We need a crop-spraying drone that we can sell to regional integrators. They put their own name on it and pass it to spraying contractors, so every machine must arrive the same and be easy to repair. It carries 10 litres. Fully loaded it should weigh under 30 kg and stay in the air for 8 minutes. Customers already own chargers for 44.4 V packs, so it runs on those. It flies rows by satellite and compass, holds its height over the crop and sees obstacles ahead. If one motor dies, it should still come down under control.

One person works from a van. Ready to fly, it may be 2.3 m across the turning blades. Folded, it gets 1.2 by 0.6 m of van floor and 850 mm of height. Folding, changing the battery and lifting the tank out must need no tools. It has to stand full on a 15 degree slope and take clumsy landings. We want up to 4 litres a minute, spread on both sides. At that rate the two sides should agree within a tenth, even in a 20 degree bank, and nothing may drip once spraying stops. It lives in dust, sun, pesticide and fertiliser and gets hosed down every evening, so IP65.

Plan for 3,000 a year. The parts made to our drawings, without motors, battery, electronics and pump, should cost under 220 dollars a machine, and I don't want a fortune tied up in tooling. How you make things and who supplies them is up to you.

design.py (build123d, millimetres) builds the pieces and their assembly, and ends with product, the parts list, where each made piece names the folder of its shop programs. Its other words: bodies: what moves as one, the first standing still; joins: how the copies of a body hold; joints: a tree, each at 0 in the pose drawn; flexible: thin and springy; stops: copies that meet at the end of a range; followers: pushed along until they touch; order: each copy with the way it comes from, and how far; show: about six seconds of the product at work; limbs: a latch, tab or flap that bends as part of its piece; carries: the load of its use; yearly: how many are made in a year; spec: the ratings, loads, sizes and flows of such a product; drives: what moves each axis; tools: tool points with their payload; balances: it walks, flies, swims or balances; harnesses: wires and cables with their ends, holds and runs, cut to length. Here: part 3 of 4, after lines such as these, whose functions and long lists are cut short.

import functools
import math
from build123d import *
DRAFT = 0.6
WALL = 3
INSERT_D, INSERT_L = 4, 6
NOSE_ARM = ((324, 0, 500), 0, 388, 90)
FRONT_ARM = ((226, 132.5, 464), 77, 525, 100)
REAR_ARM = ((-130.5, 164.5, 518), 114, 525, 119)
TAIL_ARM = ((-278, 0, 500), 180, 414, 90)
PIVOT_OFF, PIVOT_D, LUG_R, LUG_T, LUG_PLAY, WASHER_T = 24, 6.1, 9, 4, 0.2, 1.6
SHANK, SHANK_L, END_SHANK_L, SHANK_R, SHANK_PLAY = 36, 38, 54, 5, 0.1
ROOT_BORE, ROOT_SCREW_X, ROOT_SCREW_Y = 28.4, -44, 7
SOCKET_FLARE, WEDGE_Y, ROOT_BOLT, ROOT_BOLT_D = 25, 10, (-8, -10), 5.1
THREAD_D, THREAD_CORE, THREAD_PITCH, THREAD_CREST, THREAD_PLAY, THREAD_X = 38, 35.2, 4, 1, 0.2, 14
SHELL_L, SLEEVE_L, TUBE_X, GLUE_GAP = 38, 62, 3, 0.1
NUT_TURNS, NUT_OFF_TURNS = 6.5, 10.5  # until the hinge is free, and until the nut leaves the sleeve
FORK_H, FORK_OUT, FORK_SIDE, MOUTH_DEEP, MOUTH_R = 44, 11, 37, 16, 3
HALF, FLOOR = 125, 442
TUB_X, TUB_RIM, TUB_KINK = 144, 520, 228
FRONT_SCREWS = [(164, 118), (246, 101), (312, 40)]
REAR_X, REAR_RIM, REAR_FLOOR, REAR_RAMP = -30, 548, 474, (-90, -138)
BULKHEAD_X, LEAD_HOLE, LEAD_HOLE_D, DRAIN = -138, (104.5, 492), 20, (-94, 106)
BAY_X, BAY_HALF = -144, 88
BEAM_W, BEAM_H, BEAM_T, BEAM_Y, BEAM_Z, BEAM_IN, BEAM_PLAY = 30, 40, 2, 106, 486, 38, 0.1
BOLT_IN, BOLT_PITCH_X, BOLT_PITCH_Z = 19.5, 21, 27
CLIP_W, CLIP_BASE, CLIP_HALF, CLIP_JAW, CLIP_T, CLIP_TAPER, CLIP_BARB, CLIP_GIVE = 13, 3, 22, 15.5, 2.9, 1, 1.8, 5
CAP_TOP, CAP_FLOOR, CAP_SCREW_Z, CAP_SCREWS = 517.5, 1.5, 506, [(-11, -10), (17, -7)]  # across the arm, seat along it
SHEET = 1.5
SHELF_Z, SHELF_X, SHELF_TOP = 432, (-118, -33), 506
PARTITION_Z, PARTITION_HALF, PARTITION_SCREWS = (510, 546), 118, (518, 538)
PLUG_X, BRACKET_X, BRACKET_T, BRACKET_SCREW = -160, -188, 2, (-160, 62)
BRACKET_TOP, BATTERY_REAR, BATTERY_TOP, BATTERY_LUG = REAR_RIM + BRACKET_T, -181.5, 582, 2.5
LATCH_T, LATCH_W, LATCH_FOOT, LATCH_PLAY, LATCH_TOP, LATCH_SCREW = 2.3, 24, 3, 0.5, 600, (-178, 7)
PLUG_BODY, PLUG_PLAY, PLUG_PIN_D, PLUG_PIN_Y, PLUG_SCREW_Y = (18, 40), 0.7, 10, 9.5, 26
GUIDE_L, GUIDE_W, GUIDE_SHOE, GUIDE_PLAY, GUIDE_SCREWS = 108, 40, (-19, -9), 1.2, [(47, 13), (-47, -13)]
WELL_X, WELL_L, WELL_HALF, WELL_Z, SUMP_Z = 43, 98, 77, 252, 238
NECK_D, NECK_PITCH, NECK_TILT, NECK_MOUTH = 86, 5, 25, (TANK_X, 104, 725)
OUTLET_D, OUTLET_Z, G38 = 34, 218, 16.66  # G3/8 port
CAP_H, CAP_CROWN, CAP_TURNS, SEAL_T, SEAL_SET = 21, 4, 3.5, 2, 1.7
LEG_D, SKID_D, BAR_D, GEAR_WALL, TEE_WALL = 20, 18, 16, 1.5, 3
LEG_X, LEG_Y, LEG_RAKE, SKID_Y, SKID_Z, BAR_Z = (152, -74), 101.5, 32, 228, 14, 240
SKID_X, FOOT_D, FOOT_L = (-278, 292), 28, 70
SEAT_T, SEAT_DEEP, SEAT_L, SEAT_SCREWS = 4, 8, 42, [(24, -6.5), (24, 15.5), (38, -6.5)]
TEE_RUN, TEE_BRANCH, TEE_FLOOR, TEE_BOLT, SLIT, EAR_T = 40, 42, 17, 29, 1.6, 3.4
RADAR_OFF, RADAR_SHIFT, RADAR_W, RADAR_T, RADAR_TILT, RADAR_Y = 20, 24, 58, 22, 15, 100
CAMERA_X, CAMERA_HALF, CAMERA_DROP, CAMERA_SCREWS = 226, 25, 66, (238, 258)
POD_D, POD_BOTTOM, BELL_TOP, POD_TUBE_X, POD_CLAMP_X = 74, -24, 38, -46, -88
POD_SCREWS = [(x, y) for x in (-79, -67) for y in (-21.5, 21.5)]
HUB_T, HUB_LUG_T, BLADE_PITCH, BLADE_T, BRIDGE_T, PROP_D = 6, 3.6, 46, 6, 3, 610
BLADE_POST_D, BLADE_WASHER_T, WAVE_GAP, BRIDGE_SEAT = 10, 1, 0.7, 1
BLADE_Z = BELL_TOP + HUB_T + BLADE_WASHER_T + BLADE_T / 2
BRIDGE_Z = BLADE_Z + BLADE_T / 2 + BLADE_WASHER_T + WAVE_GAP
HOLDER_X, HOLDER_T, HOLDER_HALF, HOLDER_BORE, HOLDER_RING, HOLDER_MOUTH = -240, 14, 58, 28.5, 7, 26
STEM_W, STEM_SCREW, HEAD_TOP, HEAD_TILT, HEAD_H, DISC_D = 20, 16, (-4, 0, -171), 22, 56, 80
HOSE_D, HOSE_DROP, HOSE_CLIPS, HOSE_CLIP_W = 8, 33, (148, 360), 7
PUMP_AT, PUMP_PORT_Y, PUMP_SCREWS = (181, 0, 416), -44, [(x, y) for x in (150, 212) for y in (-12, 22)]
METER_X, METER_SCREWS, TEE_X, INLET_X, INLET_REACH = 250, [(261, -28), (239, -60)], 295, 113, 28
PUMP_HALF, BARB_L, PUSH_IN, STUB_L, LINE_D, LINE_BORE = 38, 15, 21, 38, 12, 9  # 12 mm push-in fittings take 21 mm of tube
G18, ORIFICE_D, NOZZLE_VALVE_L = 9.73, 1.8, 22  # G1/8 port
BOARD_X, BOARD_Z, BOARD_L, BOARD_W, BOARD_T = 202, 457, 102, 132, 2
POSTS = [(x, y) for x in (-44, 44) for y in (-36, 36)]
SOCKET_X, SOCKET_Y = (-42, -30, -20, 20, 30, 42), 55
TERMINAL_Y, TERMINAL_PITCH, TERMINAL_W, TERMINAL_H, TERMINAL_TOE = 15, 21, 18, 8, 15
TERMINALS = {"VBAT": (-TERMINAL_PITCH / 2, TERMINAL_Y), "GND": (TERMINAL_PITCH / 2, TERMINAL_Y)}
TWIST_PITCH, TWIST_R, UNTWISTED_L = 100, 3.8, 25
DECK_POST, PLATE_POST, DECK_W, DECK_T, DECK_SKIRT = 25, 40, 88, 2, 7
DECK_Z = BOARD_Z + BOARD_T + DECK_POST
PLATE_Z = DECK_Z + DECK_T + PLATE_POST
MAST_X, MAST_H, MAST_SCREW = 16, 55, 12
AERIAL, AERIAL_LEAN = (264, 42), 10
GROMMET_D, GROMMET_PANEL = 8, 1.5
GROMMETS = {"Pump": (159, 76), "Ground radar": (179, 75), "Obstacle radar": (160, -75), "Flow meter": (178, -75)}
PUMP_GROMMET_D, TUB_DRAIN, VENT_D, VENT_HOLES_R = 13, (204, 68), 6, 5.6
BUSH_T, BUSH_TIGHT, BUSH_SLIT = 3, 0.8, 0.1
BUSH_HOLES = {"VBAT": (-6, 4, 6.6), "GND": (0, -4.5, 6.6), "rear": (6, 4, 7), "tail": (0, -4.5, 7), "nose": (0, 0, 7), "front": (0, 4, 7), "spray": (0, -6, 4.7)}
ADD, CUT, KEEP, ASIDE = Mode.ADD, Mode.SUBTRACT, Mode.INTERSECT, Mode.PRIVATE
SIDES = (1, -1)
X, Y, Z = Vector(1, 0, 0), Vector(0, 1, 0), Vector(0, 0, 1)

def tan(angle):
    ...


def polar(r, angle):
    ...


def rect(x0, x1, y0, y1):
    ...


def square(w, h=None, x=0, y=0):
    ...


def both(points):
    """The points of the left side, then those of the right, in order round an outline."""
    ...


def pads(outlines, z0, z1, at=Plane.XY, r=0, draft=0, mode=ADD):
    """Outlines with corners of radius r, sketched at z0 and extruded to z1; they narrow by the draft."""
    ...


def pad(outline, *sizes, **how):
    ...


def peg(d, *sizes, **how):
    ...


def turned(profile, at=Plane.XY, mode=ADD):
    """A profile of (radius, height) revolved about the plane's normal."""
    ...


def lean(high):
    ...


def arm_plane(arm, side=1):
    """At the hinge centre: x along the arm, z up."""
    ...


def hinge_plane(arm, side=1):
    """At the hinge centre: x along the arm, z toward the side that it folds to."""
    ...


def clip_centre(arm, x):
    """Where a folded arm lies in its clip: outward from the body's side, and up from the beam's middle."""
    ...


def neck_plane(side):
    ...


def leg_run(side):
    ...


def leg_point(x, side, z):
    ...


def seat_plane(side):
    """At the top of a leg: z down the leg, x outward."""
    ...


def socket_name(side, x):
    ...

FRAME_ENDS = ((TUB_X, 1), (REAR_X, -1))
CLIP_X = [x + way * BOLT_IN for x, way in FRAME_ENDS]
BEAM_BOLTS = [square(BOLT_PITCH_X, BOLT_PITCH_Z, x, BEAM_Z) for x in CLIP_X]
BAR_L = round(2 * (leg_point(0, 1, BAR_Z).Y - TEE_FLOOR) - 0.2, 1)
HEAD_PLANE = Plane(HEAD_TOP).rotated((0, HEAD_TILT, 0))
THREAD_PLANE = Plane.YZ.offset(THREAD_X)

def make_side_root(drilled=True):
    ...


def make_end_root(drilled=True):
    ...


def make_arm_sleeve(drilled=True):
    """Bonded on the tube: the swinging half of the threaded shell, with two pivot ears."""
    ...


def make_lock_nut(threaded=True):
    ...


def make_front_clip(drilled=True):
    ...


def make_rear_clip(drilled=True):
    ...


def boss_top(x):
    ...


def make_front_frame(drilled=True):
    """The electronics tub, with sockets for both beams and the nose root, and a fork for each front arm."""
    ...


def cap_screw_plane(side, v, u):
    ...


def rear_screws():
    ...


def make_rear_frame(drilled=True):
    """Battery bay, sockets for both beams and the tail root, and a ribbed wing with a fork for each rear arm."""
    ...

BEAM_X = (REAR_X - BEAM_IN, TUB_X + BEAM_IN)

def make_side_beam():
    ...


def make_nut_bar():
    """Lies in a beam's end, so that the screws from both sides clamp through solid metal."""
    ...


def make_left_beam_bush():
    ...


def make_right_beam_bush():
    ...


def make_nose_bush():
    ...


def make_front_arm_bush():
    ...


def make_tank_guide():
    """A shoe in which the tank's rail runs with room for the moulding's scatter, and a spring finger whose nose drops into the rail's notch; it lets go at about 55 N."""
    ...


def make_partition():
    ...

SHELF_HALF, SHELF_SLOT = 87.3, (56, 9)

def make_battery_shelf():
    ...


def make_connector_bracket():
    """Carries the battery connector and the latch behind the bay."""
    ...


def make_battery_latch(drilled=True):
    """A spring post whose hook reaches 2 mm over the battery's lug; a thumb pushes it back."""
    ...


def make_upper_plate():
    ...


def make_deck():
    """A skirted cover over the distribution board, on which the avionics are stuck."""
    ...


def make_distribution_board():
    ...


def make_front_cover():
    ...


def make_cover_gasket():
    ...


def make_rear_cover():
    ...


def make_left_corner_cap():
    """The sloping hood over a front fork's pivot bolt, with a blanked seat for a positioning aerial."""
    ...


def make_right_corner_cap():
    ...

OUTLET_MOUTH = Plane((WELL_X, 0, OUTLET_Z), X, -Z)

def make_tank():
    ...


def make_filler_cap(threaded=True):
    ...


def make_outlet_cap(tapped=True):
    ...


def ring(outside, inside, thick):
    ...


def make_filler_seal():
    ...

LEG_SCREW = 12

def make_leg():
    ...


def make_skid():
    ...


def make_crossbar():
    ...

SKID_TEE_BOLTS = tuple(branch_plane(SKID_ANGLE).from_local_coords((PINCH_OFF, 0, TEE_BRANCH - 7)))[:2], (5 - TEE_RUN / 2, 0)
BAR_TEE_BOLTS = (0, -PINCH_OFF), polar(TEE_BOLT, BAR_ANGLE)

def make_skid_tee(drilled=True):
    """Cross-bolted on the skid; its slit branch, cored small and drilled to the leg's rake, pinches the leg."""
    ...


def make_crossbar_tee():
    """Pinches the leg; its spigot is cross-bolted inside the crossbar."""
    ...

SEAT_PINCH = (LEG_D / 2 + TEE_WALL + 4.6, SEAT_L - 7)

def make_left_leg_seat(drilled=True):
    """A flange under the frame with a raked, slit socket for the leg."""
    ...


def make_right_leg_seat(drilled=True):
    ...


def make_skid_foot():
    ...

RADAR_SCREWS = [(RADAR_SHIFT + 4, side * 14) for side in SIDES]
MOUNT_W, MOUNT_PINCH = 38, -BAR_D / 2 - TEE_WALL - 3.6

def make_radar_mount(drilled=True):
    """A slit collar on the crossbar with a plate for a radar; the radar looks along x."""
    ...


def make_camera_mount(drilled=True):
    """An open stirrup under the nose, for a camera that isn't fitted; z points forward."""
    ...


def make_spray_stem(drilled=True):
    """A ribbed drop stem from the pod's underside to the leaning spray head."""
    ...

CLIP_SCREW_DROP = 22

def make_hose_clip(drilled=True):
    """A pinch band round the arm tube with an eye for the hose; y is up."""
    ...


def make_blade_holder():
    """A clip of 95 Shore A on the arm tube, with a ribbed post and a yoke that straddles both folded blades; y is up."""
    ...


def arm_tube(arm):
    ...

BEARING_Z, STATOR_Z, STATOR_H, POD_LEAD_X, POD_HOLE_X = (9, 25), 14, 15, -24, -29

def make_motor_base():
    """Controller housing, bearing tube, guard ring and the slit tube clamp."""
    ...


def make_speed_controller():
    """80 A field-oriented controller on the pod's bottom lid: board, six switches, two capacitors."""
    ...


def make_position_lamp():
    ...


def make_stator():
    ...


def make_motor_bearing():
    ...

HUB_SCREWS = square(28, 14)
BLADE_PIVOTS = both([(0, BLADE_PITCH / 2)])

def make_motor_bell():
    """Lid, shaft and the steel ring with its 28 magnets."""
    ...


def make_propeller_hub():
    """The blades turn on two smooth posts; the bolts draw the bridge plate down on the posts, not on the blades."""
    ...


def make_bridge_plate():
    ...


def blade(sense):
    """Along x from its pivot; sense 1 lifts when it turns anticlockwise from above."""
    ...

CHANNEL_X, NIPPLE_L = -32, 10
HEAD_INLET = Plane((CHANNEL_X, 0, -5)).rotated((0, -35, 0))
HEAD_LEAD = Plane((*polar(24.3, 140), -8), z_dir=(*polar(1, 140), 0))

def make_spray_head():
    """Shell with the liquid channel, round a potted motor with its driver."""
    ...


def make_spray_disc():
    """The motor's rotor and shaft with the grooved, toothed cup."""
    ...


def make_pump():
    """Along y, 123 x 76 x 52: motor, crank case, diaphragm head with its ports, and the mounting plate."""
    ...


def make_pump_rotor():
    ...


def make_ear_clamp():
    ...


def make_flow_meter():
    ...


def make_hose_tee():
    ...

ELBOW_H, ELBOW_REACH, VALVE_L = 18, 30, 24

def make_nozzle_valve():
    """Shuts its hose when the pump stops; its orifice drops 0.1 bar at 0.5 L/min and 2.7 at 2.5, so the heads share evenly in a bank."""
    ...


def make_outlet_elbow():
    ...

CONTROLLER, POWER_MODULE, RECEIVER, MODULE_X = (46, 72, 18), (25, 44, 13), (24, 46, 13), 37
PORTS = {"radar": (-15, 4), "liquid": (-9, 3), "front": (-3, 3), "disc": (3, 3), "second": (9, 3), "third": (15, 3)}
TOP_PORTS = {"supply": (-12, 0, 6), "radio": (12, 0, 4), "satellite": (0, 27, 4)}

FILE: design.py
def grommet(d, pierced=None):
    """With a 5 mm bore, for a 1.5 mm panel; a blind one has its skin pierced smaller than the cable, an open one is slit to go round it."""
    r, t, flange = d / 2, GROMMET_PANEL, 1.8
    with BuildPart() as part:
        turned([(2.5, -flange), (r + 1.3, -flange), (r + 2, -1), (r + 2, 0), (r, 0), (r, t), (r + 2, t), (r + 2, t + 1), (r + 1.3, t + flange), (2.5, t + flange)])
        if pierced:
            turned(rect(pierced / 2, r, -flange, 0.8 - flange))
        else:
            pad(square(d, BUSH_SLIT, r), -flange, t + flange, mode=CUT)
    return part.part


def make_terminal():
    with BuildPart() as terminal:
        pad(square(TERMINAL_W), 0, TERMINAL_H, r=1)
        peg(6, 0, TERMINAL_H, mode=CUT)
    return terminal.part


# ---------------------------------------------------------------- bought: fasteners

def hexagon(flats):
    return [polar(flats / math.sqrt(3), a) for a in range(0, 360, 60)]


def shank(d, length):
    return [(0, -length), (0.38 * d, -length), (d / 2, 0.12 * d - length), (d / 2, 0)]


@functools.cache
def button_screw(d, length):
    r, high = {3: 2.85, 4: 3.8, 5: 4.75, 6: 5.25}[d], 0.55 * d
    with BuildPart() as screw:  # ISO 7380
        turned([*shank(d, length), (r, 0), (r, 0.15 * high), (0.85 * r, 0.55 * high), (0.5 * r, high), (0, high)])
        pad(hexagon(0.64 * d), high, 0.3 * high, mode=CUT)
    return screw.part


@functools.cache
def cap_screw(d, length):
    r = 0.75 * d + 0.5
    with BuildPart() as screw:  # ISO 4762
        turned([*shank(d, length), (r, 0), (r, 0.9 * d), (0.9 * r, d), (0, d)])
        pad(hexagon(0.8 * d), d, 0.45 * d, mode=CUT)
    return screw.part


@functools.cache
def tapping_screw(d, length):
    with BuildPart() as screw:
        turned([(0, -length), (0.1 * d, -length), (d / 2, 0.8 * d - length), (d / 2, 0), (0.95 * d, 0), (0.95 * d, 0.48 * d), (0.62 * d, 0.83 * d), (0, 0.83 * d)])
        pads([square(d, 0.22 * d), square(0.22 * d, d)], 0.83 * d, 0.38 * d, mode=CUT)
    return screw.part


@functools.cache
def nut(d, high, collar=0.0):
    flats = {3: 5.5, 4: 7, 5: 8, 6: 10}[d]
    with BuildPart() as part:
        pad(hexagon(flats), 0, high)
        if collar:
            peg(0.94 * flats, high, high + collar, draft=15)
        peg(d, 0, high + collar, mode=CUT)
    return part.part


def standoff(length):
    with BuildPart() as post:
        pad(hexagon(5.5), 0, length)
        peg(3, 0, -6)
        peg(3, length, length - 8, mode=CUT)
    return post.part


def make_rivet_nut():
    with BuildPart() as part:
        turned([(1.5, -8.2), (2.1, -8.2), (2.5, -7.8), (2.5, 0), (4, 0), (4, 0.8), (1.85, 0.8), (1.85, -4.5), (1.5, -4.5)])
    return part.part


def make_insert():
    with BuildPart() as insert:
        turned(rect(1.5, INSERT_D / 2, -INSERT_L, 0))
    return insert.part


# ---------------------------------------------------------------- where the copies go

# Machine screws in tapped metal go in with medium threadlocker, which no join names
PLACES, BODIES, STEPS, JOINS, JOINTS, STOPS, DRIVES, LIMBS, FOLLOWERS = {}, {"frame": []}, [], [], [], [], [], [], []


def put(piece, place, way=None, travel=40, body="frame", to=None, by=None, steps=STEPS, together=False):
    """Places the next copy of a piece, and enters it in the order of assembly: it comes from way, or along its own z."""
    place = Location(place) if isinstance(place, Plane) else place
    PLACES.setdefault(piece, []).append(place)
    name = f"{piece}-{len(PLACES[piece])}"
    BODIES.setdefault(body, []).append(name)
    way = list(Plane(place).z_dir if way is None else way)
    last = steps[-1] if steps else {}
    if together or last.get("put", [""])[0].startswith(piece + "-") and (Vector(last["from"]) - Vector(way)).length < 1e-6:
        last["put"].append(name)
    else:
        steps.append({"put": [name], "from": way, "travel": travel})
    if to:
        JOINS.append([name, to, by])
    return name


def put_group(name, steps, way, travel):
    STEPS.extend([{"group": name, "steps": steps}, {"put": ["@" + name], "from": list(way), "travel": travel}])


def on(at, point, way=Z):
    """A fastener's place: a point of a plane, and the way that its head looks."""
    return Location(at) * Location(Plane(point, z_dir=way))


def world(at, x=0, y=0, z=0):
    return list(at.from_local_coords((x, y, z)))


def shifted(at, place):
    return Plane(Location(at) * place)


def copies(name, piece):
    return [place * piece for place in PLACES[name]]


SEALS = {}  # the grommet or bush through which each lead enters the tub
XY, HOME = Plane.XY, Location()

def fit_body():
    put("Front frame", HOME)
    for x, y in both(FRONT_SCREWS):
        put("Insert", Pos(x, y, boss_top(x)), to="Front frame-1", by="press")
    for x, y in POSTS:
        put("Insert", Pos(BOARD_X + x, y, BOARD_Z), to="Front frame-1", by="press", travel=110)
    for side, hand in zip(SIDES, ("Left", "Right")):
        steps = []
        beam = put("Side beam", Pos(0, side * BEAM_Y, BEAM_Z) * Rot(90 - 90 * side, 0, 0), steps=steps)
        for x, (_, way) in zip(CLIP_X, FRAME_ENDS):
            for up in SIDES:
                put("Nut bar", Pos(x, side * (BEAM_Y + 0.15), BEAM_Z + up * BOLT_PITCH_Z / 2), X * way, to=beam, by="glue", steps=steps)
        put_group(hand.lower() + " beam", steps, -X, 50)  # with a bead of sealant, which isn't drawn
    put("Rear frame", HOME, -X, 50)
    for x, y in rear_screws() + both([BRACKET_SCREW]):
        put("Insert", Pos(x, y, REAR_RIM), to="Rear frame-1", by="press")
    put("Battery shelf", Pos(0, 0, SHELF_Z), -Z, 90)
    for side in SIDES:
        for name, x, bolts in zip(("Front clip", "Rear clip"), CLIP_X, BEAM_BOLTS):
            put(name, Plane((x, side * HALF, BEAM_Z), Y * side, X * side), Y * side)
            for u, z in bolts:
                put("Beam screw", on(XY, (u, side * (HALF + CLIP_BASE), z), Y * side))
            for u, z in bolts:
                seat = BAY_HALF - 1.03 + (z - FLOOR) * tan(DRAFT) if u > 0 else SHELF_HALF - SHEET
                put("Beam screw", on(XY, (u, side * seat, z), Y * -side), travel=20)
        at = Plane((WELL_X, side * (BEAM_Y - BEAM_W / 2), BEAM_Z), X * side, Y * -side)
        for x, y in GUIDE_SCREWS:
            put("Rivet nut", on(at, (x, y, 0)), to=f"Side beam-{SIDES.index(side) + 1}", by="crimp")
        put("Tank guide", at)
        for x, y in GUIDE_SCREWS:
            put("Guide screw", on(at, (x, y, 4)))
    put("Partition", Plane((REAR_X, 0, sum(PARTITION_Z) / 2), Y, X))
    for y, z in [(side * BEAM_Y, z) for side in SIDES for z in PARTITION_SCREWS]:
        put("Tapping screw", on(XY, (REAR_X + SHEET, y, z), X))
    steps = []
    put("Connector bracket", Pos(0, 0, REAR_RIM), steps=steps)
    put("Battery connector", Pos(PLUG_X, 0, BRACKET_TOP), steps=steps)
    put("Battery latch", Plane.XZ.shift_origin((0, 0, BRACKET_TOP)), Z, steps=steps)
    seats = [(x, y, 3) for x, y in both([(PLUG_X, PLUG_SCREW_Y)])] + [(x, y, LATCH_FOOT - 0.05) for x, y in both([LATCH_SCREW])]
    for x, y, thick in seats:
        put("Bracket bolt", Pos(x, y, BRACKET_TOP + thick), travel=70, steps=steps)
    for x, y, _ in seats:
        put("Small nut", on(XY, (x, y, REAR_RIM), -Z), steps=steps)
    put_group("connector", steps, Z, 30)
    for x, y in both([BRACKET_SCREW]):
        put("Screw", Pos(x, y, BRACKET_TOP))
    for lead, (x, y) in list(GROMMETS.items())[1:]:
        SEALS[lead] = put("Blind grommet", Pos(x, y, FLOOR), -Z, 15, to="Front frame-1", by="snap")
    for x, y in both([TUB_DRAIN]):  # they let water out of the tub, and none in
        put("Vent valve", Pos(x, y, FLOOR), -Z, 15, to="Front frame-1", by="snap")


def tee_bolts(at, spots, cross_bolt, cross_half):
    for bolt, spot, half in zip(("Pinch screw", cross_bolt), spots, (EAR_T + SLIT / 2, cross_half)):
        top = 1 if at.z_dir.Z + 0.5 * at.z_dir.X * math.copysign(1, at.origin.X) > 0 else -1
        put(bolt, on(at, (*spot, top * half), Z * top))
        put("Small nut", on(at, (*spot, -top * half), Z * -top), travel=10)


def radar_plane(side):
    """The obstacle radar looks forward on the right; the ground radar looks down on the left."""
    x, z = polar(1, RADAR_TILT if side < 0 else -90)
    return Plane((leg_point(LEG_X[0], 1, BAR_Z).X, side * RADAR_Y, BAR_Z), (x, 0, z), -Y)


def fit_landing_gear():
    legs = {}
    for x in LEG_X:
        for side, name in zip(SIDES, ("Left leg seat", "Right leg seat")):
            legs[x, side] = put(name, Pos(x, side * LEG_Y, FLOOR), -Z)
            for u, v in SEAT_SCREWS:
                put("Seat screw", on(XY, (x + u, side * (LEG_Y + v), FLOOR - SEAT_T), -Z))
    for x in LEG_X:
        steps, tees = [], {}
        bar = put("Crossbar", Plane(leg_point(x, 1, BAR_Z) - Y * (leg_point(x, 1, BAR_Z).Y + BAR_L / 2), Y.cross(leg_run(1)), Y), steps=steps)
        if x == LEG_X[0]:
            for side in SIDES:
                put("Radar mount", radar_plane(side), Y * side, 70, to=bar, by="clamp", steps=steps)
        for side in SIDES:
            up = -leg_run(side).normalized()
            at = Plane(leg_point(x, side, BAR_Z), up, up.cross(Y * -side))
            tees[side] = at, put("Crossbar tee", at, Y * side, steps=steps)
        for side in SIDES:
            at = shifted(Plane((x, side * LEG_Y, FLOOR)), Location(seat_plane(side)))
            back = at.y_dir * -side
            leg = put("Leg", Plane(at.origin + at.z_dir * SEAT_DEEP, back, at.z_dir), travel=260, to=legs[x, side], by="clamp")
            JOINS.append([tees[side][1], leg, "clamp"])
            legs[x, side] = leg
            ear = EAR_T + 1.3 - (SEAT_PINCH[1] + 9) * tan(DRAFT)
            put("Seat pinch screw", on(at, (SEAT_PINCH[0], side * ear, SEAT_PINCH[1]), Y * side))
            put("Seat nut", on(at, (SEAT_PINCH[0], -side * ear, SEAT_PINCH[1]), Y * -side), travel=10)
            put("Tapping screw", on(at, (0, -side * (LEG_D / 2 + TEE_WALL + 0.25), SEAT_DEEP + LEG_SCREW), Y * -side), travel=14)
            if side == 1:
                put_group(f"crossbar {len(PLACES['Crossbar'])}", steps, at.z_dir, 260)
        for at, _ in tees.values():
            tee_bolts(at, BAR_TEE_BOLTS, "Crossbar bolt", BAR_D / 2)
    for side in SIDES:
        steps, up = [], -leg_run(side).normalized()
        skid = put("Skid", Plane((SKID_X[0], side * SKID_Y, SKID_Z), X.cross(up), X), steps=steps)
        planes = [Plane(leg_point(x, side, SKID_Z), X, X.cross(up)) for x in LEG_X]
        for x, at, way in zip(LEG_X, planes, (X, -X)):
            put("Skid tee", at, way, 220, to=legs[x, side], by="clamp", steps=steps)
        for x, way in zip(SKID_X, (-X, X)):
            put("Skid foot", Plane((x, side * SKID_Y, SKID_Z), Y, way), travel=80, to=skid, by="press", steps=steps)
        put_group(f"skid {len(PLACES['Skid'])}", steps, -up, 40)
        for at in planes:
            tee_bolts(at, SKID_TEE_BOLTS, "Skid bolt", SKID_D / 2 + TEE_WALL + 0.5)
    for side, name in zip(SIDES, ("Ground radar", "Obstacle radar")):
        at = radar_plane(side)
        put("Pinch screw", on(at, (MOUNT_PINCH, EAR_T + SLIT / 2, 0), Y))
        put("Small nut", on(at, (MOUNT_PINCH, -EAR_T - SLIT / 2, 0), -Y), travel=10)
        put(name, at, at.x_dir)
        for y, z in RADAR_SCREWS:
            put("Screw", on(at, (RADAR_OFF - 3.18, y, z), -X))


# Each arm: its sizes, side, tube, the rotor's sense and its angle as parked, and whether a holder is on the blades
ARMS = {"nose": (NOSE_ARM, 1, "Nose tube", 1, 0, True), "front left": (FRONT_ARM, 1, "Side tube", -1, 10, False), "rear left": (REAR_ARM, 1, "Side tube", 1, 0, True),
        "tail": (TAIL_ARM, 1, "Tail tube", -1, 0, True), "rear right": (REAR_ARM, -1, "Side tube", 1, 0, True), "front right": (FRONT_ARM, -1, "Side tube", -1, 4, False)}
SPRAY_ARMS = ("front left", "front right")
NUT_OPEN, HOLDER_OFF = 360 * NUT_TURNS, 150
BLADE_TOE = {True: -3, False: 2}  # under a holder, and free
BLADE_SWING = {1: 218, -1: 229}  # from lying along the arm until it meets a hub screw, or the centre post


def pod_plane(name):
    arm, side = ARMS[name][:2]
    return shifted(arm_plane(arm, side), Pos(arm[2], 0, 0))


def bush_plane(arm, side):
    return shifted(arm_plane(arm, side), Location(Plane.YZ.offset(-(SHANK_L if arm == FRONT_ARM else END_SHANK_L) - BUSH_T)))


def fork_faces(at, arm, spot):
    """Where a bolt through a side fork meets its top and its underside."""
    x, y, z = world(at, spot[0], 0, spot[1])
    drop = lean(abs(y) - BAY_HALF - 4) if arm == FRONT_ARM else 0
    return Plane((x, y, z + FORK_H / 2 - drop), at.x_dir, Z), Plane((x, y, z - FORK_H / 2), at.x_dir, -Z)


def fit_arm(name, arm, side, tube):
    at, pod, body = hinge_plane(arm, side), pod_plane(name), name + " arm"
    out, at_end = at.x_dir, arm in (NOSE_ARM, TAIL_ARM)
    root = put("End root" if at_end else "Side root", at, out, 70)
    if at_end:
        for x, y in both([(ROOT_SCREW_X, ROOT_SCREW_Y)]):
            put("Long tapping screw", on(at, (x, y, 0.5 - FORK_H / 2), -Z))
        put("Long tapping screw", on(at, (ROOT_SCREW_X, 0, FORK_H / 2 - 0.5)))
    else:  # the tub's rim overhangs the front bolts, which come from below
        head, foot = fork_faces(at, arm, ROOT_BOLT)[::-1 if arm == FRONT_ARM else 1]
        put("Root bolt", head, travel=60)
        put("Root washer", foot, travel=12)
        put("Root nut", foot.offset(1), travel=11)
    sleeve = put("Arm sleeve", at, out, 50, body)
    if at_end:
        head, foot = (Plane(on(at, (0, end * SHANK / 2, PIVOT_OFF), Y * end)) for end in SIDES[::-1])
        put("Pivot washer", head)
        put("End pivot bolt", head.offset(WASHER_T), travel=60)
    else:
        head, foot = fork_faces(at, arm, (0, PIVOT_OFF))
        put("Side pivot bolt", head, travel=60)
    put("Pivot washer", foot, travel=20)
    put("Pivot nut", foot.offset(WASHER_T), travel=20)
    tube = put(tube, on(at, (TUBE_X, 0, 0), X), out, 70, body, sleeve, "glue")
    lock = put("Lock nut", shifted(at, Location(THREAD_PLANE)), out, arm[2], name + " nut")
    STEPS[-1] = {"put": [lock], "path": [list(out * NUT_OFF_TURNS * THREAD_PITCH), list(out * arm[2])], "lead": THREAD_PITCH, "at": world(at)}
    if arm == FRONT_ARM:
        for x in HOSE_CLIPS:
            band = shifted(arm_plane(arm, side), Location(Plane.YZ.offset(x)))
            put("Hose clip", band, out, arm[2] - x, body, tube, "clamp")
            put("Clamp screw", on(band, (-3.2, -CLIP_SCREW_DROP, 0), -X), body=body)
            put("Small nut", on(band, (4.4, -CLIP_SCREW_DROP, 0), X), body=body)
    base = put("Motor base", pod, out, 50, body, tube, "clamp")
    for piece in ("Speed controller", "Position lamp"):
        put(piece, pod, body=body, to=base, by="glue", together=True)
    stator = put("Stator", pod, body=body, to=base, by="press", together=True)
    for z in BEARING_Z:
        put("Motor bearing", on(pod, (0, 0, z)), body=body, together=True)
    bell = put("Motor bell", Location(pod) * Rot(0, 0, ARMS[name][4]), body=name + " rotor", together=True)
    for x, y in POD_SCREWS:
        put("Clamp screw", on(pod, (x, y, 5)), body=body)
    after = {name + " lock": NUT_OPEN}
    if not at_end:  # the front blades are turned outward, and the rear arm folds first
        front, rear = (name.replace(name.split()[0], end) for end in ("front", "rear"))
        after[front + " rotor"] = 180
        if arm == FRONT_ARM:
            after.update({rear + " lock": NUT_OPEN, rear + " fold": REAR_ARM[3]})
        catch = f"{'Rear' if arm == FRONT_ARM else 'Front'} clip-{SIDES.index(side) + 1}"
        place = CLIP_X[arm == FRONT_ARM]
        x, y = clip_centre(arm, place)
        for up, jaw in zip(SIDES, (" upper jaw", " lower jaw")):
            low, high = sorted((y + up * 4, y + up * 25))
            LIMBS.append({"name": name + jaw, "of": catch, "box": [[x - 13, low, -CLIP_W], [x + 20, high, CLIP_W]],
                          "at": [place, side * (HALF + x - 13), BEAM_Z + y + up * 11], "axis": [side * up, 0, 0], "range": [0, CLIP_GIVE]})
            FOLLOWERS.append({"joint": name + jaw, "between": [name + jaw, tube], "toward": -1})
    JOINTS.extend([
        {"name": name + " fold", "type": "hinge", "on": "frame", "moves": body, "at": world(at, z=PIVOT_OFF), "axis": list(-at.y_dir), "range": [0, arm[3]], "after": after, "holds_by": [lock, root]},
        {"name": name + " lock", "type": "screw", "on": body, "moves": name + " nut", "at": world(at, THREAD_X), "axis": list(out), "pitch": THREAD_PITCH, "range": [0, 360 * NUT_OFF_TURNS], "comes_out": True},
        {"name": name + " rotor", "type": "hinge", "on": body, "moves": name + " rotor", "at": world(pod, z=20), "axis": [0, 0, 1]}])
    STOPS.append({"joint": name + " fold", "at": 0, "between": [tube, root]})
    STOPS.append({"joint": name + " fold", "at": arm[3], "between": [sleeve, root] if at_end else [tube, catch]})
    DRIVES.append({"joint": name + " rotor", "by": [stator, bell], "rated": 1.3, "peak": 3, "speed": 6200 * 6})


def fit_propeller(name, sense, parked, held):
    pod, body = pod_plane(name), name + " rotor"
    hub = shifted(pod, Rot(0, 0, parked))
    put("Propeller hub", hub, body=body)
    for x, y in HUB_SCREWS:
        put("Hub screw", on(hub, (x, y, BELL_TOP + HUB_LUG_T)), body=body)
    washers = [put("Blade washer", on(hub, (x, y, BELL_TOP + HUB_T)), body=body) for x, y in BLADE_PIVOTS]
    for k, (side, (x, y)) in enumerate(zip(SIDES, BLADE_PIVOTS)):
        toe = BLADE_TOE[held]
        moves = f"{name} blade {k + 1}"
        copy = put("Blade CCW" if sense > 0 else "Blade CW", Location(hub) * Pos(x, y, BLADE_Z) * Rot(0, 0, 180 + side * toe), body=moves)
        JOINTS.append({"name": moves, "type": "hinge", "on": body, "moves": moves, "at": world(hub, x, y, BLADE_Z), "axis": [0, 0, -side], "range": [toe - BLADE_TOE[False], BLADE_SWING[sense * side] + toe],
                       "holds_by": [washers[k], copy], **({"after": {name + " holder": HOLDER_OFF}} if held else {})})
    top = BLADE_Z + BLADE_T / 2
    for x, y in BLADE_PIVOTS:
        put("Blade washer", on(hub, (x, y, top)), body=body)
    for x, y in BLADE_PIVOTS:
        put("Wave washer", on(hub, (x, y, top + BLADE_WASHER_T)), body=body)
    put("Bridge plate", Location(hub) * Pos(0, 0, BRIDGE_Z), body=body)
    for x, y in BLADE_PIVOTS:
        put("Blade bolt", on(hub, (x, y, BRIDGE_Z + BRIDGE_T)), body=body)
    if held:
        # Its soft jaws spring over the tube; it is pulled off before flight
        put("Blade holder", shifted(pod, Location(Plane.YZ.offset(HOLDER_X))), Z, HOLDER_OFF, name + " holder")
        JOINTS.append({"name": name + " holder", "type": "slide", "on": name + " arm", "moves": name + " holder", "at": world(pod, HOLDER_X), "axis": [0, 0, 1], "range": [0, HOLDER_OFF], "loose": True})


MODULE_Z = DECK_Z + DECK_T


def terminal_plane(net):
    x, y = TERMINALS[net]
    return Plane((BOARD_X + x, y, BOARD_Z + BOARD_T))


def fit_electronics():
    steps = []
    board = put("Distribution board", Pos(BOARD_X, 0, BOARD_Z), steps=steps)
    for net in TERMINALS:
        put("Terminal", terminal_plane(net), to=board, by="solder", steps=steps)
    put_group("board", steps, Z, 120)
    for net in TERMINALS:
        put("Terminal screw", terminal_plane(net).offset(TERMINAL_H + 1.2), travel=110)
    for x, y in POSTS:
        put("Deck post", Pos(BOARD_X + x, y, BOARD_Z + BOARD_T), travel=110)
    deck = put("Deck", Pos(BOARD_X, 0, DECK_Z), travel=100)
    for name, x in (("Flight controller", 0), ("Power module", -MODULE_X), ("Receiver", MODULE_X)):
        put(name, Pos(BOARD_X + x, 0, MODULE_Z), travel=90, to=deck, by="glue")
    put("Aerial", Pos(*AERIAL, FLOOR), -Z)
    put("Aerial nut", Pos(*AERIAL, FLOOR + WALL), travel=110)


def fit_bushes_and_compass():
    """Once all leads are in."""
    for k, (side, hand) in enumerate(zip(SIDES, ("Left", "Right"))):
        SEALS[side] = put(hand + " beam bush", Plane((BEAM_X[0], side * BEAM_Y, BEAM_Z), Y, X), -X, 12, to=f"Side beam-{k + 1}", by="press")
    for name in ("nose", *SPRAY_ARMS):
        at = bush_plane(*ARMS[name][:2])
        SEALS[name] = put("Front arm bush" if name in SPRAY_ARMS else "Nose bush", at, -at.z_dir, 6, to="Front frame-1", by="press")
    SEALS["Pump"] = put("Grommet", Pos(*GROMMETS["Pump"], FLOOR), -Z, 8, to="Front frame-1", by="snap")
    steps, at = [], Plane((BOARD_X + MAST_X, 0, PLATE_Z + SHEET))
    put("Upper plate", Pos(BOARD_X, 0, PLATE_Z), steps=steps)
    mast = put("Compass mast", at, steps=steps)
    for x, y in both([(0, MAST_SCREW)]):
        put("Short screw", on(at, (x, y, -SHEET), -Z), steps=steps)
    for x, y in POSTS:
        put("Plate post", Pos(BOARD_X + x, y, MODULE_Z), travel=90)
    put_group("mast", steps, Z, 40)
    for x, y in POSTS:
        put("Short screw", Pos(BOARD_X + x, y, PLATE_Z + SHEET))
    put("Satellite receiver", at.offset(MAST_H), to=mast, by="glue")


def head_plane(name):
    return shifted(pod_plane(name), Location(HEAD_PLANE))


def nozzle_plane(name):
    return shifted(head_plane(name), Location(HEAD_INLET.offset(NIPPLE_L)))


def fit_spray_line():
    pump = put("Pump", Pos(PUMP_AT), -Z)
    rotor = put("Pump rotor", Pos(PUMP_AT), body="pump shaft", together=True)
    JOINTS.append({"name": "pump", "type": "hinge", "on": "frame", "moves": "pump shaft", "at": list(PUMP_AT), "axis": [0, 1, 0]})
    DRIVES.append({"joint": "pump", "by": [pump, rotor], "rated": 0.2, "peak": 0.35, "speed": 3500 * 6})
    for x, y in PUMP_SCREWS:
        put("Pump screw", on(XY, (x, y, FLOOR - 3), -Z))
    stubs = {}
    for way in SIDES:
        barb = Plane((PUMP_AT[0], PUMP_PORT_Y, PUMP_AT[2]), Y * way, X * way).offset(PUMP_HALF - BARB_L)
        stubs[way] = put("Hose stub", barb, to=pump, by="press")
        put("Ear clamp", barb.offset(1), to=stubs[way], by="clamp")
    put("Inlet elbow", Pos(INLET_X, PUMP_PORT_Y, PUMP_AT[2]), -X, to=stubs[-1], by="press")
    meter = put("Flow meter", Pos(METER_X, PUMP_PORT_Y, PUMP_AT[2]), X, to=stubs[1], by="press")
    put("Hose tee", Pos(TEE_X, PUMP_PORT_Y, PUMP_AT[2]), X, to=meter, by="press")
    put("Camera mount", Plane((CAMERA_X, 0, FLOOR), Y, X), -Z)
    for x, y, thick in [(x, y, 3) for x, y in METER_SCREWS] + [(x, 0, 4.42 - (x - CAMERA_X - 4) * tan(0.5)) for x in CAMERA_SCREWS]:
        put("Long tapping screw", on(XY, (x, y, FLOOR - thick), -Z))
    for name in SPRAY_ARMS:
        pod, at, body = pod_plane(name), head_plane(name), name + " arm"
        put("Spray stem", pod, -Z, body=body)
        for x, y in both([(0, STEM_SCREW)]):
            put("Clamp screw", on(pod, (x, y, POD_BOTTOM - 4.85), -Z), body=body)
        steps = []
        head = put("Spray head", at, body=body, steps=steps)
        disc = put("Spray disc", at, body=name + " disc", steps=steps, together=True)
        put("Nozzle valve", nozzle_plane(name), body=body, steps=steps)
        put_group(name + " head", steps, -at.z_dir, 60)
        for x, y in both([(0, STEM_SCREW)]):
            put("Hub screw", on(at, (x, y, 3.85)), body=body)
        JOINTS.append({"name": name + " disc", "type": "hinge", "on": body, "moves": name + " disc", "at": world(at, z=-40), "axis": list(at.z_dir)})
        DRIVES.append({"joint": name + " disc", "by": [head, disc], "rated": 0.04, "peak": 0.08, "speed": 12000 * 6})


OUTLET_PLANE = OUTLET_MOUTH.offset(SEAL_SET)
VALVE_PLANE = OUTLET_PLANE.offset(11)
ELBOW_PLANE = shifted(VALVE_PLANE, Pos(0, 0, VALVE_L) * Rot(0, 0, 25))


def fit_covers_tank_battery():
    for side, name in zip(SIDES, ("Left corner cap", "Right corner cap")):
        put(name, HOME, arm_plane(FRONT_ARM, side).x_dir * 0.8 + Z * 0.6)
        for v, u in CAP_SCREWS:
            put("Tapping screw", cap_screw_plane(side, v, u))
    put("Cover gasket", HOME, travel=70, to="Front frame-1", by="glue")
    put("Front cover", HOME, travel=70)
    for x, y in both(FRONT_SCREWS):
        put("Sealing washer", Pos(x, y, boss_top(x) + 2))
    for x, y in both(FRONT_SCREWS):
        put("Screw", Pos(x, y, boss_top(x) + 2.5))
    put("Rear cover", HOME, travel=70)
    for x, y in rear_screws():
        put("Screw", Pos(x, y, REAR_RIM + 2))
    tank = put("Tank", HOME, travel=420, to="Tank guide-1", by="snap")
    JOINS.append([tank, "Tank guide-2", "snap"])
    for side, name in zip(SIDES, ("left filler", "right filler")):
        steps, at, body = [], neck_plane(side).offset(SEAL_SET), name + " cap"
        cap = put("Filler cap", at, body=body, steps=steps)
        put("Vent valve", at.offset(CAP_CROWN), -at.z_dir, body=body, to=cap, by="snap", steps=steps)
        seal = put("Filler seal", at.offset(-SEAL_T), -at.z_dir, body=body, to=cap, by="press", steps=steps)
        put_group(body, steps, at.z_dir, 25)
        STEPS[-1].update(lead=NECK_PITCH, at=list(at.origin))
        JOINTS.append({"name": name, "type": "screw", "on": "frame", "moves": body, "at": list(at.origin), "axis": list(at.z_dir), "pitch": NECK_PITCH,
                       "range": [0, 360 * CAP_TURNS], "comes_out": True, "holds_by": [seal, tank]})
    put("Strainer", Pos(WELL_X, 0, OUTLET_Z - SEAL_SET), -Z)
    put("Outlet cap", OUTLET_PLANE, travel=25)
    STEPS[-1].update(lead=NECK_PITCH, at=list(OUTLET_PLANE.origin))
    put("Anti drip valve", VALVE_PLANE)
    put("Outlet elbow", ELBOW_PLANE)
    put("Battery", HOME, travel=200)
    put("Battery head", HOME, to="Battery latch-1", by="snap", together=True)


fit_body()
fit_electronics()
for arm_name, arm_row in ARMS.items():
    fit_arm(arm_name, *arm_row[:3])
fit_landing_gear()
fit_spray_line()
fit_bushes_and_compass()
fit_covers_tank_battery()
for arm_name, arm_row in ARMS.items():
    fit_propeller(arm_name, *arm_row[3:])


# ---------------------------------------------------------------- wiring and hoses
# VBAT, 44.4 V: battery (switch, fuse, protection) > connector > two AWG6 leads, twisted together through the right beam and the tub > board J1, J2; 85 A in loaded hover, 350 A for seconds
#   six rotor motors: each has an 80 A controller in its pod, 13.3 A in hover and 57 A for seconds, by AWG14 and XT60; pulse from the flight controller
# AUX, 44.4 V, a 5 A fuse that breaks 1500 A on each outlet: pump 2.5 A, two spray heads 1.3 A, power module 0.4 A by AWG18 and XT30; drivers built in, pulse from the flight controller
# +5V, 3 A: power module > flight controller > receiver, satellite receiver, both radars (CAN) and flow meter, each on its JST GH plug
# Stopping: the radio's motor cut, or the battery's switch; the drives have no brakes or encoders
# Motors, pump and heads get their plugs on the bench; the plugs pass tube, hinge and frame, and the slit bushes close the way behind them
# The battery leads pass the beam one by one, are twisted by hand from the tub and then bolted down; heat shrink covers each lug's barrel
# Where a bush grips a motor's lead, glue-lined heat shrink takes the braid's place and fills the room between the wires

# Free lengths between plugs, holds and breakouts, in the order of each harness's runs
CUT_LENGTHS = {
    "Battery lead black": (235, 392), "Battery lead red": (215, 373), "Power module supply": (47,), "Controller supply": (48,),
    "Motor, nose": (443, 15, 56, 45, 100), "Motor, front left": (546, 15, 78, 54, 50), "Motor, rear left": (610, 15, 335, 50, 80),
    "Motor, tail": (680, 15, 310, 51, 65), "Motor, front right": (546, 15, 78, 54, 50), "Motor, rear right": (610, 15, 325, 51, 65),
    "Pump": (46, 56, 46, 65), "Spray head, front left": (100, 640, 53, 39, 55), "Spray head, front right": (100, 640, 53, 39, 55),
    "Suction hose": (270,), "Hose, front left": (368, 213, 185), "Hose, front right": (288, 213, 185),
    "Receiver": (48,), "Satellite receiver": (100,), "Aerial": (70,), "Flow meter": (101, 92), "Ground radar": (105, 69, 110, 90), "Obstacle radar": (95, 100, 97),
}
HARNESSES = []
PORT_Z, CONTROLLER_TOP, MODULE_TOP = MODULE_Z + CONTROLLER[2] / 2, MODULE_Z + CONTROLLER[2], MODULE_Z + RECEIVER[2]
SENSOR_CABLE_D, BOOT_L, HOVER_AMPS, SUPPLY_AMPS = 3, 16, 13.3, 85


def harness(name, ends, runs, after="Aerial nut-1", covers=(), dressed=False, **contents):
    """Enters a harness; the first runs have the covers, and lead to the breakout if there is one; the last may be dressed by hand."""
    lengths, laid = iter(CUT_LENGTHS.get(name, ())), []
    for run in runs:
        laid.append([])
        for stop in run[:-1]:
            laid[-1] += [stop, next(lengths, 0)] if isinstance(stop, str) else [list(stop)]
        laid[-1].append(run[-1])
        if run[-1] == "fork":
            fork = contents["holds"]["fork"]
            fork["along"] = list((Vector(fork["at"]) - Vector(run[-2])).normalized())
    for k, cover in enumerate(covers):
        laid[k] = {"via": laid[k], "cover": cover}
    if dressed:
        laid[-1] = {"via": laid[-1], "dressed": True}
    HARNESSES.append({"name": name, "after": after, "ends": ends, "runs": laid, **contents})


def end(copy, by, at, out, row=None, **more):
    return {"on": copy, "by": by, "at": list(at), "out": list(out), **({"row": list(row)} if row else {}), **more}


def outlet(side, x):
    return {"board": "Distribution board-1", "ref": socket_name(side, x), "keyed": "numbered sleeve"}


def port(side, name, **more):
    """A latched socket in the flight controller's left or right end."""
    x, pins = PORTS[name]
    return end("Flight controller-1", f"JST GH {pins}", (BOARD_X + x, side * CONTROLLER[1] / 2, PORT_Z), Y * side, Z, keyed="numbered sleeve", **more)


def sided(side, *points):
    return [p if isinstance(p, str) else (p[0], side * p[1], p[2]) for p in points]


def through_beam(lead, aside=0):
    y, z, _ = BUSH_HOLES[lead]
    y += aside
    return ["bush", *((x, BEAM_Y + y, BEAM_Z + 0.8 * z) for x in (REAR_X, WELL_X, TUB_X)), (BEAM_X[1], BEAM_Y + y, BEAM_Z + z / 2 + 3)]


def seal(copy, at, along):
    return {"by": copy, "at": list(at), "along": list(along), "after": copy}


def beam_bush(lead, side):
    y, z, _ = BUSH_HOLES[lead]
    return seal(SEALS[side], (BEAM_X[0] + BUSH_T / 2, side * (BEAM_Y + y), BEAM_Z + z), X)


def root_bush(name, lead):
    at = bush_plane(*ARMS[name][:2])
    return seal(SEALS[name], world(at, *BUSH_HOLES[lead][:2], BUSH_T / 2), -at.z_dir)


def floor_grommet(lead):
    return {"grommet": {"by": SEALS[lead], "at": [*GROMMETS[lead], FLOOR - 1.4], "along": [0, 0, 1]}}


def through_arm(name, drop=0):
    """From the pod's clamp through tube and hinge into the root."""
    arm, side = ARMS[name][:2]
    return [world(arm_plane(arm, side), x, 0, -drop) for x in (arm[2] - 70, arm[2] / 2, 40, -20)]


def driver_wires(rail, size, amps, signal):
    return [[rail, "outlet.2", "unit.1", size + " silicone red", amps], ["GND", "outlet.1", "unit.2", size + " silicone black", amps],
            [signal, "port.1", "unit.3", "AWG26 silicone white", 0.01], ["SIGNAL_GND", "port.3", "unit.4", "AWG26 silicone black", 0.01]]


# Each motor: the side and place of its outlet and its port, then as on the left its way from the root, its breakout, and the ways on to outlet and port
FRONT_WAY = (-30, "front", ["bush", (215, 85, 470), (214, 76, 481), (213, 75, 498), (206, 73, 515)], (192, 70, 519), [(178, 62, 515), (172, 55, 499)], [(188, 63, 510), (198, 56, 497)])
REAR_WAY = [(-116, 131, 516), (-109, 118, 508), (-98, 113, 496)]
MOTOR_WAYS = {
    "nose": (-1, 42, "third", ["bush", (260, 2, 500), (253, 13, 504), (254, 29, 508)], (256, 42, 513), [(250, 54, 511), (244, 56, 497)], [(248, 64, 524), (227, 66, 522), (217, 58, 499)]),
    "front left": (1, *FRONT_WAY),
    "rear left": (1, 42, "third", [*REAR_WAY, *through_beam("rear"), (204, 107, 498), (226, 93, 507)], (239, 78, 513), [(243, 63, 512), (244, 55, 498)], [(238, 68, 525), (224, 64, 521), (217, 57, 499)]),
    "tail": (1, 30, "second", [(-222, 0, 500), (-203, 2, 505), (-186, 15, 515), (-179, 45, 509), (-172, 80, 496), (-155, 100, 491), (BULKHEAD_X, 105, 490), (-112, 106, 484), *through_beam("tail"), (202, 99, 494), (218, 88, 505)],
             (228, 78, 513), [(231, 63, 513), (232, 55, 498)], [(225, 68, 517), (215, 64, 511), (211, 56, 497)]),
    "rear right": (-1, 30, "second", [*REAR_WAY, *through_beam("rear", 2), (203, 106, 501), (218, 91, 508)], (228, 78, 513), [(231, 63, 513), (232, 55, 498)], [(225, 68, 517), (215, 64, 511), (211, 56, 497)]),
    "front right": (-1, *FRONT_WAY),
}
# Each battery lead: its colour, the side of its pin and its terminal, and as on the left its way to the beam
BATTERY_WAYS = {
    "VBAT": ("red", -1, [(-162, 17, 521), (-168, 42, 515), (-171, 66, 512), (-166, 85, 506), (-153, 97, 500), (BULKHEAD_X, 101, 496), (-105, 100, 493)]),
    "GND": ("black", 1, [(-161, 3, 519), (-164, 20, 509), (-169, 44, 506), (-172, 66, 503), (-167, 88, 497), (-154, 102, 491), (BULKHEAD_X, 106, 488), (-105, 106, 483)]),
}
# The middle of the twisted pair, as on the left: along the beam's inner wall, over the front arm's socket and under the deck's skirt
PAIR_Y = BEAM_Y - 4
PAIR_WAY = [*((x, PAIR_Y, BEAM_Z - 1) for x in (REAR_X, WELL_X, 110, TUB_X)), (186, PAIR_Y, 488), (197, 91, 490),
            *((BOARD_X, y, z) for y, z in ((72, 486), (53, 471), (29, 468), (UNTWISTED_L - TERMINAL_Y, 471)))]


def twisted(side):
    """One lead's helix round the middle of the pair; at its end the two lie side by side, and part for their lugs."""
    middle, steps = Edge.make_spline(sided(-1, *PAIR_WAY)), 48
    turns = middle.length / TWIST_PITCH
    return [world(Plane(middle @ t, (middle % t).cross(Z), middle % t), *polar(side * TWIST_R, 360 * turns * (1 - t))) for t in (k / steps for k in range(steps))]


def wire_power():
    for k, (net, (colour, side, to_beam)) in enumerate(BATTERY_WAYS.items()):
        ends = {"plug": end("Battery connector-1", "lead", (PLUG_X, side * PLUG_PIN_Y, BRACKET_TOP - 8), -Z),
                "stud": end(f"Terminal-{k + 1}", "ring M6", world(terminal_plane(net), z=TERMINAL_H), (*polar(1, -90 - side * TERMINAL_TOE), 0), Z)}
        harness(f"Battery lead {colour}", ends, [["plug", *sided(-1, *to_beam), "bush"], ["bush", *twisted(side), "stud"]], "@board", dressed=True, holds={"bush": beam_bush(net, -1)},
                wires=[[net, "plug.1", "stud.1", "AWG6 silicone " + colour, SUPPLY_AMPS]])
    for k, (name, (side, socket, pin, way, fork, to_outlet, to_port)) in enumerate(MOTOR_WAYS.items()):
        pod, base, way = pod_plane(name), f"Motor base-{k + 1}", sided(side, *way)
        ends = {"unit": end(base, "lead", world(pod, POD_LEAD_X, 0, 1), -pod.x_dir, pod.y_dir), "outlet": outlet(side, socket), "port": port(side, pin)}
        outside, inside = way[:way.index("bush")], way[way.index("bush"):]
        runs = [["unit", *through_arm(name), *outside, "boot"], ["boot", *inside, "fork"], ["fork", *sided(side, *to_outlet), "outlet"], ["fork", *sided(side, *to_port), "port"]]
        bush = root_bush(name, name.split()[0]) if name in SEALS else beam_bush(name.split()[0], side)
        holds = {"boot": {"at": list(Vector(bush["at"]) - Vector(bush["along"]) * BOOT_L), "along": bush["along"]}, "bush": bush, "fork": {"at": list(*sided(side, fork))}}
        harness(f"Motor, {name}", ends, runs, base, ("braid", "shrink"), holds=holds, wires=driver_wires("VBAT", "AWG14", HOVER_AMPS, f"MOTOR_{k + 1}"))
    x = BOARD_X - MODULE_X
    harness("Power module supply", {"unit": end("Power module-1", "lead", (x + 2, -POWER_MODULE[1] / 2, MODULE_Z + 7), -Y, X), "outlet": outlet(-1, SOCKET_X[0])},
            [["unit", (166, -36, 495), (163, -48, 498), (160, -55, 489), "outlet"]], wires=driver_wires("AUX_" + socket_name(-1, SOCKET_X[0]), "AWG18", 0.4, "")[:2])

def wire_spray_line():
    ends = {"unit": end("Pump-1", "lead", (PUMP_AT[0] - 12, 61.5, PUMP_AT[2] - 8), Y, X), "outlet": outlet(1, SOCKET_X[0]), "port": port(1, "liquid")}
    runs = [["unit", (166, 73, 419), (160, 77, 429), "grommet", (159, 76, 475), "fork"], ["fork", (159, 68, 505), (160, 56, 497), "outlet"], ["fork", (166, 76, 506), (184, 70, 504), (193, 56, 496), "port"]]
    holds = {"fork": {"at": [*GROMMETS["Pump"], 494]}, "grommet": {**floor_grommet("Pump")["grommet"], "after": SEALS["Pump"]}}
    harness("Pump", ends, runs, "Pump-1", ["shrink"], holds=holds, wires=driver_wires("AUX_" + socket_name(1, SOCKET_X[0]), "AWG18", 2.5, "PUMP"))
    ends = {"tank": end("Outlet elbow-1", "fitting", world(ELBOW_PLANE, ELBOW_REACH, 0, ELBOW_H), ELBOW_PLANE.x_dir), "pump": end("Inlet elbow-1", "fitting", (INLET_X, PUMP_PORT_Y, PUMP_AT[2] - INLET_REACH), -Z)}
    harness("Suction hose", ends, [["tank", (100, -27, 171), (116, -35, 200), (118, -39, 245), (114, -43, 330), "pump"]], "Outlet elbow-1",
            cables=[{"kind": "PU hose 12x9 black", "d": LINE_D, "from": "tank", "to": "pump"}])
    for k, (side, name) in enumerate(zip(SIDES, SPRAY_ARMS)):
        arm, pod, head = arm_plane(FRONT_ARM, side), pod_plane(name), f"Spray head-{k + 1}"
        lead, valve = shifted(head_plane(name), Location(HEAD_LEAD)), nozzle_plane(name)
        ends = {"unit": end(head, "lead", lead.origin, lead.z_dir), "outlet": outlet(side, SOCKET_X[3]), "port": port(side, "disc")}
        holds = {"fork": {"at": [226, side * 73, 490]}, "tie": {"tie": f"Spray stem-{k + 1}", "at": world(pod, -17, 0, -85), "along": [0, 0, 1]}, "bush": root_bush(name, "spray")}
        runs = [["unit", world(pod, -36, 22, -156), world(pod, -30, 14, -124), "tie", *(world(pod, x, 0, z) for x, z in ((-26, -45), (POD_HOLE_X, POD_BOTTOM), (-35, -10))),
                 *through_arm(name, 7), "bush", *sided(side, (217, 84, 459), (223, 76, 467), (226, 74, 479)), "fork"],
                ["fork", *sided(side, (224, 64, 500), (222, 55, 492)), "outlet"], ["fork", *sided(side, (224, 71, 503), (215, 69, 507), (207, 65, 502), (205, 56, 496)), "port"]]
        harness(f"Spray head, {name}", ends, runs, f"@{name} head", ["shrink"], holds=holds, wires=driver_wires("AUX_" + socket_name(side, SOCKET_X[3]), "AWG18", 1.3, f"DISC_{k + 1}"))
        ends = {"tee": end("Hose tee-1", "fitting", (TEE_X, PUMP_PORT_Y + side * 20, PUMP_AT[2]), Y * side), "head": end(f"Nozzle valve-{k + 1}", "fitting", world(valve, z=NOZZLE_VALVE_L), valve.z_dir)}
        holds = {f"clip {j + 1}": {"by": f"Hose clip-{2 * k + j + 1}", "at": world(arm, x, 0, -HOSE_DROP), "along": list(arm.x_dir)} for j, x in enumerate(HOSE_CLIPS)}
        run = ["tee", *sided(side, (272, 100, 418), (214, 128, 422), (214, 185, 429), (247, 240, 431)), "clip 1", "clip 2", *(world(pod, x, 0, z) for x, z in ((-110, -37), (-72, -60), (-57, -95))), "head"]
        harness(f"Hose, {name}", ends, [run], "Outlet elbow-1", holds=holds, cables=[{"kind": "PU hose 8x6 clear", "d": HOSE_D, "from": "tee", "to": "head"}])


def link(name, unit, socket, way, signals, amps, **more):
    """A 5 V cable between a module and the flight controller."""
    pins = math.ceil(amps)
    cores = [("+5V", "red", amps / pins)] * pins + [(net, colour, 0.01) for net, colour in zip(signals, ("yellow", "green"))] + [("SIGNAL_GND", "black", amps / pins)] * pins
    cable = {"kind": f"{len(cores)}x0.14 twisted cable", "d": SENSOR_CABLE_D, "from": "unit", "to": "port", "cores": [[net, str(k + 1), str(k + 1), colour, load] for k, (net, colour, load) in enumerate(cores)]}
    harness(name, {"unit": unit, "port": socket}, [["unit", *way, "port"]], cables=[cable], **more)


def wire_sensors():
    def on_top(copy, z, x, y, pins):
        return end(copy, f"JST GH {pins}", (BOARD_X + x, y, z), Z, Y, keyed="numbered sleeve")

    bus, top = ("CAN_H", "CAN_L"), {name: on_top("Flight controller-1", CONTROLLER_TOP, *spot) for name, spot in TOP_PORTS.items()}
    link("Controller supply", on_top("Power module-1", MODULE_TOP, -MODULE_X, 0, 6), top["supply"], [(168, 0, 516), (178, 0, 521), (187, 0, 517)], bus, 1.8)
    link("Receiver", on_top("Receiver-1", MODULE_TOP, MODULE_X, 0, 4), top["radio"], [(236, 0, 516), (226, 0, 521), (217, 0, 517)], ("RADIO_RX", "RADIO_TX"), 0.2)
    link("Satellite receiver", end("Satellite receiver-1", "lead", (BOARD_X + MAST_X, 27, PLATE_Z + MAST_H + 7), Y), top["satellite"],
         [(217, 41, 584), (212, 42, 562), (205, 33, 528)], bus, 0.1, after="Satellite receiver-1")
    link("Flow meter", end("Flow meter-1", "lead", (METER_X, PUMP_PORT_Y - 15, PUMP_AT[2] + 6), -Y), port(-1, "liquid", fitted_in_place=True),
         [(240, -76, 423), (194, -77, 422), (181, -75, 428), "grommet", (179, -76, 465), (183, -73, 488), (192, -56, 495)], ("FLOW",), 0.02, holds=floor_grommet("Flow meter"), after="Hose tee-1")
    for k, (side, name, heights) in enumerate(zip(SIDES, ("Ground radar", "Obstacle radar"), ((295, 360), (360,)))):
        at, leg, x = radar_plane(side), seat_plane(side), GROMMETS[name][0]
        beside = leg.x_dir * (LEG_D + SENSOR_CABLE_D + 0.2) / 2
        ties = {f"tie {j + 1}": {"tie": f"Leg-{k + 1}", "at": list(leg_point(LEG_X[0], side, z) - beside), "along": list(-leg.z_dir)} for j, z in enumerate(heights)}
        way = [world(at, 2, 52), *ties, *sided(side, (158, 94, 398), (x, 78, 422), "grommet", (x + 1, 76, 468), (180, 72, 489), (186, 56, 495))]
        link(name, end(name + "-1", "lead", world(at, RADAR_OFF, 49), -at.x_dir), port(side, "radar", fitted_in_place=True), way, bus, 0.4, holds={**ties, **floor_grommet(name)}, after="Hose tee-1")
    ends = {"aerial": end("Aerial-1", "lead", (*AERIAL, FLOOR + 11), Z), "receiver": end("Receiver-1", "U.FL", (BOARD_X + MODULE_X + 6, 17, MODULE_TOP), Z, exit=list(X))}
    harness("Aerial", ends, [["aerial", (263, 40, 478), (259, 25, 498), "receiver"]], cables=[{"kind": "coax", "d": 1.13, "from": "aerial", "to": "receiver"}])


wire_power()
wire_spray_line()
wire_sensors()

if __name__ == "__main__":
    assembly = Compound(children=[
        *copies("Front frame", make_front_frame()),  # Front frame
        *copies("Rear frame", make_rear_frame()),  # Rear frame
        *copies("Side beam", make_side_beam()),  # Side beam
        *copies("Nut bar", make_nut_bar()),  # Nut bar
        *copies("Left beam bush", make_left_beam_bush()),  # Left beam bush
        *copies("Right beam bush", make_right_beam_bush()),  # Right beam bush
        *copies("Nose bush", make_nose_bush()),  # Nose bush
        *copies("Front arm bush", make_front_arm_bush()),  # Front arm bush
        *copies("Battery latch", make_battery_latch()),  # Battery latch
        *copies("Tank guide", make_tank_guide()),  # Tank guide
        *copies("Partition", make_partition()),  # Partition
        *copies("Battery shelf", make_battery_shelf()),  # Battery shelf
        *copies("Connector bracket", make_connector_bracket()),  # Connector bracket
        *copies("Front clip", make_front_clip()),  # Front clip
        *copies("Rear clip", make_rear_clip()),  # Rear clip
        *copies("Side root", make_side_root()),  # Side root
        *copies("End root", make_end_root()),  # End root
        *copies("Arm sleeve", make_arm_sleeve()),  # Arm sleeve
        *copies("Lock nut", make_lock_nut()),  # Lock nut
        *copies("Front cover", make_front_cover()),  # Front cover
        *copies("Rear cover", make_rear_cover()),  # Rear cover
        *copies("Cover gasket", make_cover_gasket()),  # Cover gasket
        *copies("Left corner cap", make_left_corner_cap()),  # Left corner cap
        *copies("Right corner cap", make_right_corner_cap()),  # Right corner cap
        *copies("Tank", make_tank()),  # Tank
        *copies("Filler cap", make_filler_cap()),  # Filler cap
        *copies("Filler seal", make_filler_seal()),  # Filler seal
        *copies("Outlet cap", make_outlet_cap()),  # Outlet cap
        *copies("Left leg seat", make_left_leg_seat()),  # Left leg seat
        *copies("Right leg seat", make_right_leg_seat()),  # Right leg seat
        *copies("Leg", make_leg()),  # Leg
        *copies("Skid", make_skid()),  # Skid
        *copies("Crossbar", make_crossbar()),  # Crossbar
        *copies("Skid tee", make_skid_tee()),  # Skid tee
        *copies("Crossbar tee", make_crossbar_tee()),  # Crossbar tee
        *copies("Skid foot", make_skid_foot()),  # Skid foot
        *copies("Radar mount", make_radar_mount()),  # Radar mount
        *copies("Camera mount", make_camera_mount()),  # Camera mount
        *copies("Spray stem", make_spray_stem()),  # Spray stem
        *copies("Hose clip", make_hose_clip()),  # Hose clip
        *copies("Blade holder", make_blade_holder()),  # Blade holder
        *copies("Distribution board", make_distribution_board()),  # Distribution board
        *copies("Deck", make_deck()),  # Deck
        *copies("Upper plate", make_upper_plate()),  # Upper plate
        *copies("Side tube", arm_tube(FRONT_ARM)),  # Side tube
        *copies("Nose tube", arm_tube(NOSE_ARM)),  # Nose tube
        *copies("Tail tube", arm_tube(TAIL_ARM)),  # Tail tube
        *copies("Motor base", make_motor_base()),  # Motor base
        *copies("Speed controller", make_speed_controller()),  # Speed controller
        *copies("Position lamp", make_position_lamp()),  # Position lamp
        *copies("Stator", make_stator()),  # Stator
        *copies("Motor bearing", make_motor_bearing()),  # Motor bearing
        *copies("Motor bell", make_motor_bell()),  # Motor bell
        *copies("Propeller hub", make_propeller_hub()),  # Propeller hub
        *copies("Bridge plate", make_bridge_plate()),  # Bridge plate
        *copies("Blade CW", blade(-1)),  # Blade CW
        *copies("Blade CCW", blade(1)),  # Blade CCW
        *copies("Spray head", make_spray_head()),  # Spray head
        *copies("Spray disc", make_spray_disc()),  # Spray disc
        *copies("Pump", make_pump()),  # Pump
        *copies("Pump rotor", make_pump_rotor()),  # Pump rotor
        *copies("Flow meter", make_flow_meter()),  # Flow meter
        *copies("Hose tee", make_hose_tee()),  # Hose tee
        *copies("Hose stub", ring(LINE_D, LINE_BORE, STUB_L)),  # Hose stub
        *copies("Ear clamp", make_ear_clamp()),  # Ear clamp
        *copies("Nozzle valve", make_nozzle_valve()),  # Nozzle valve
        *copies("Outlet elbow", make_outlet_elbow()),  # Outlet elbow
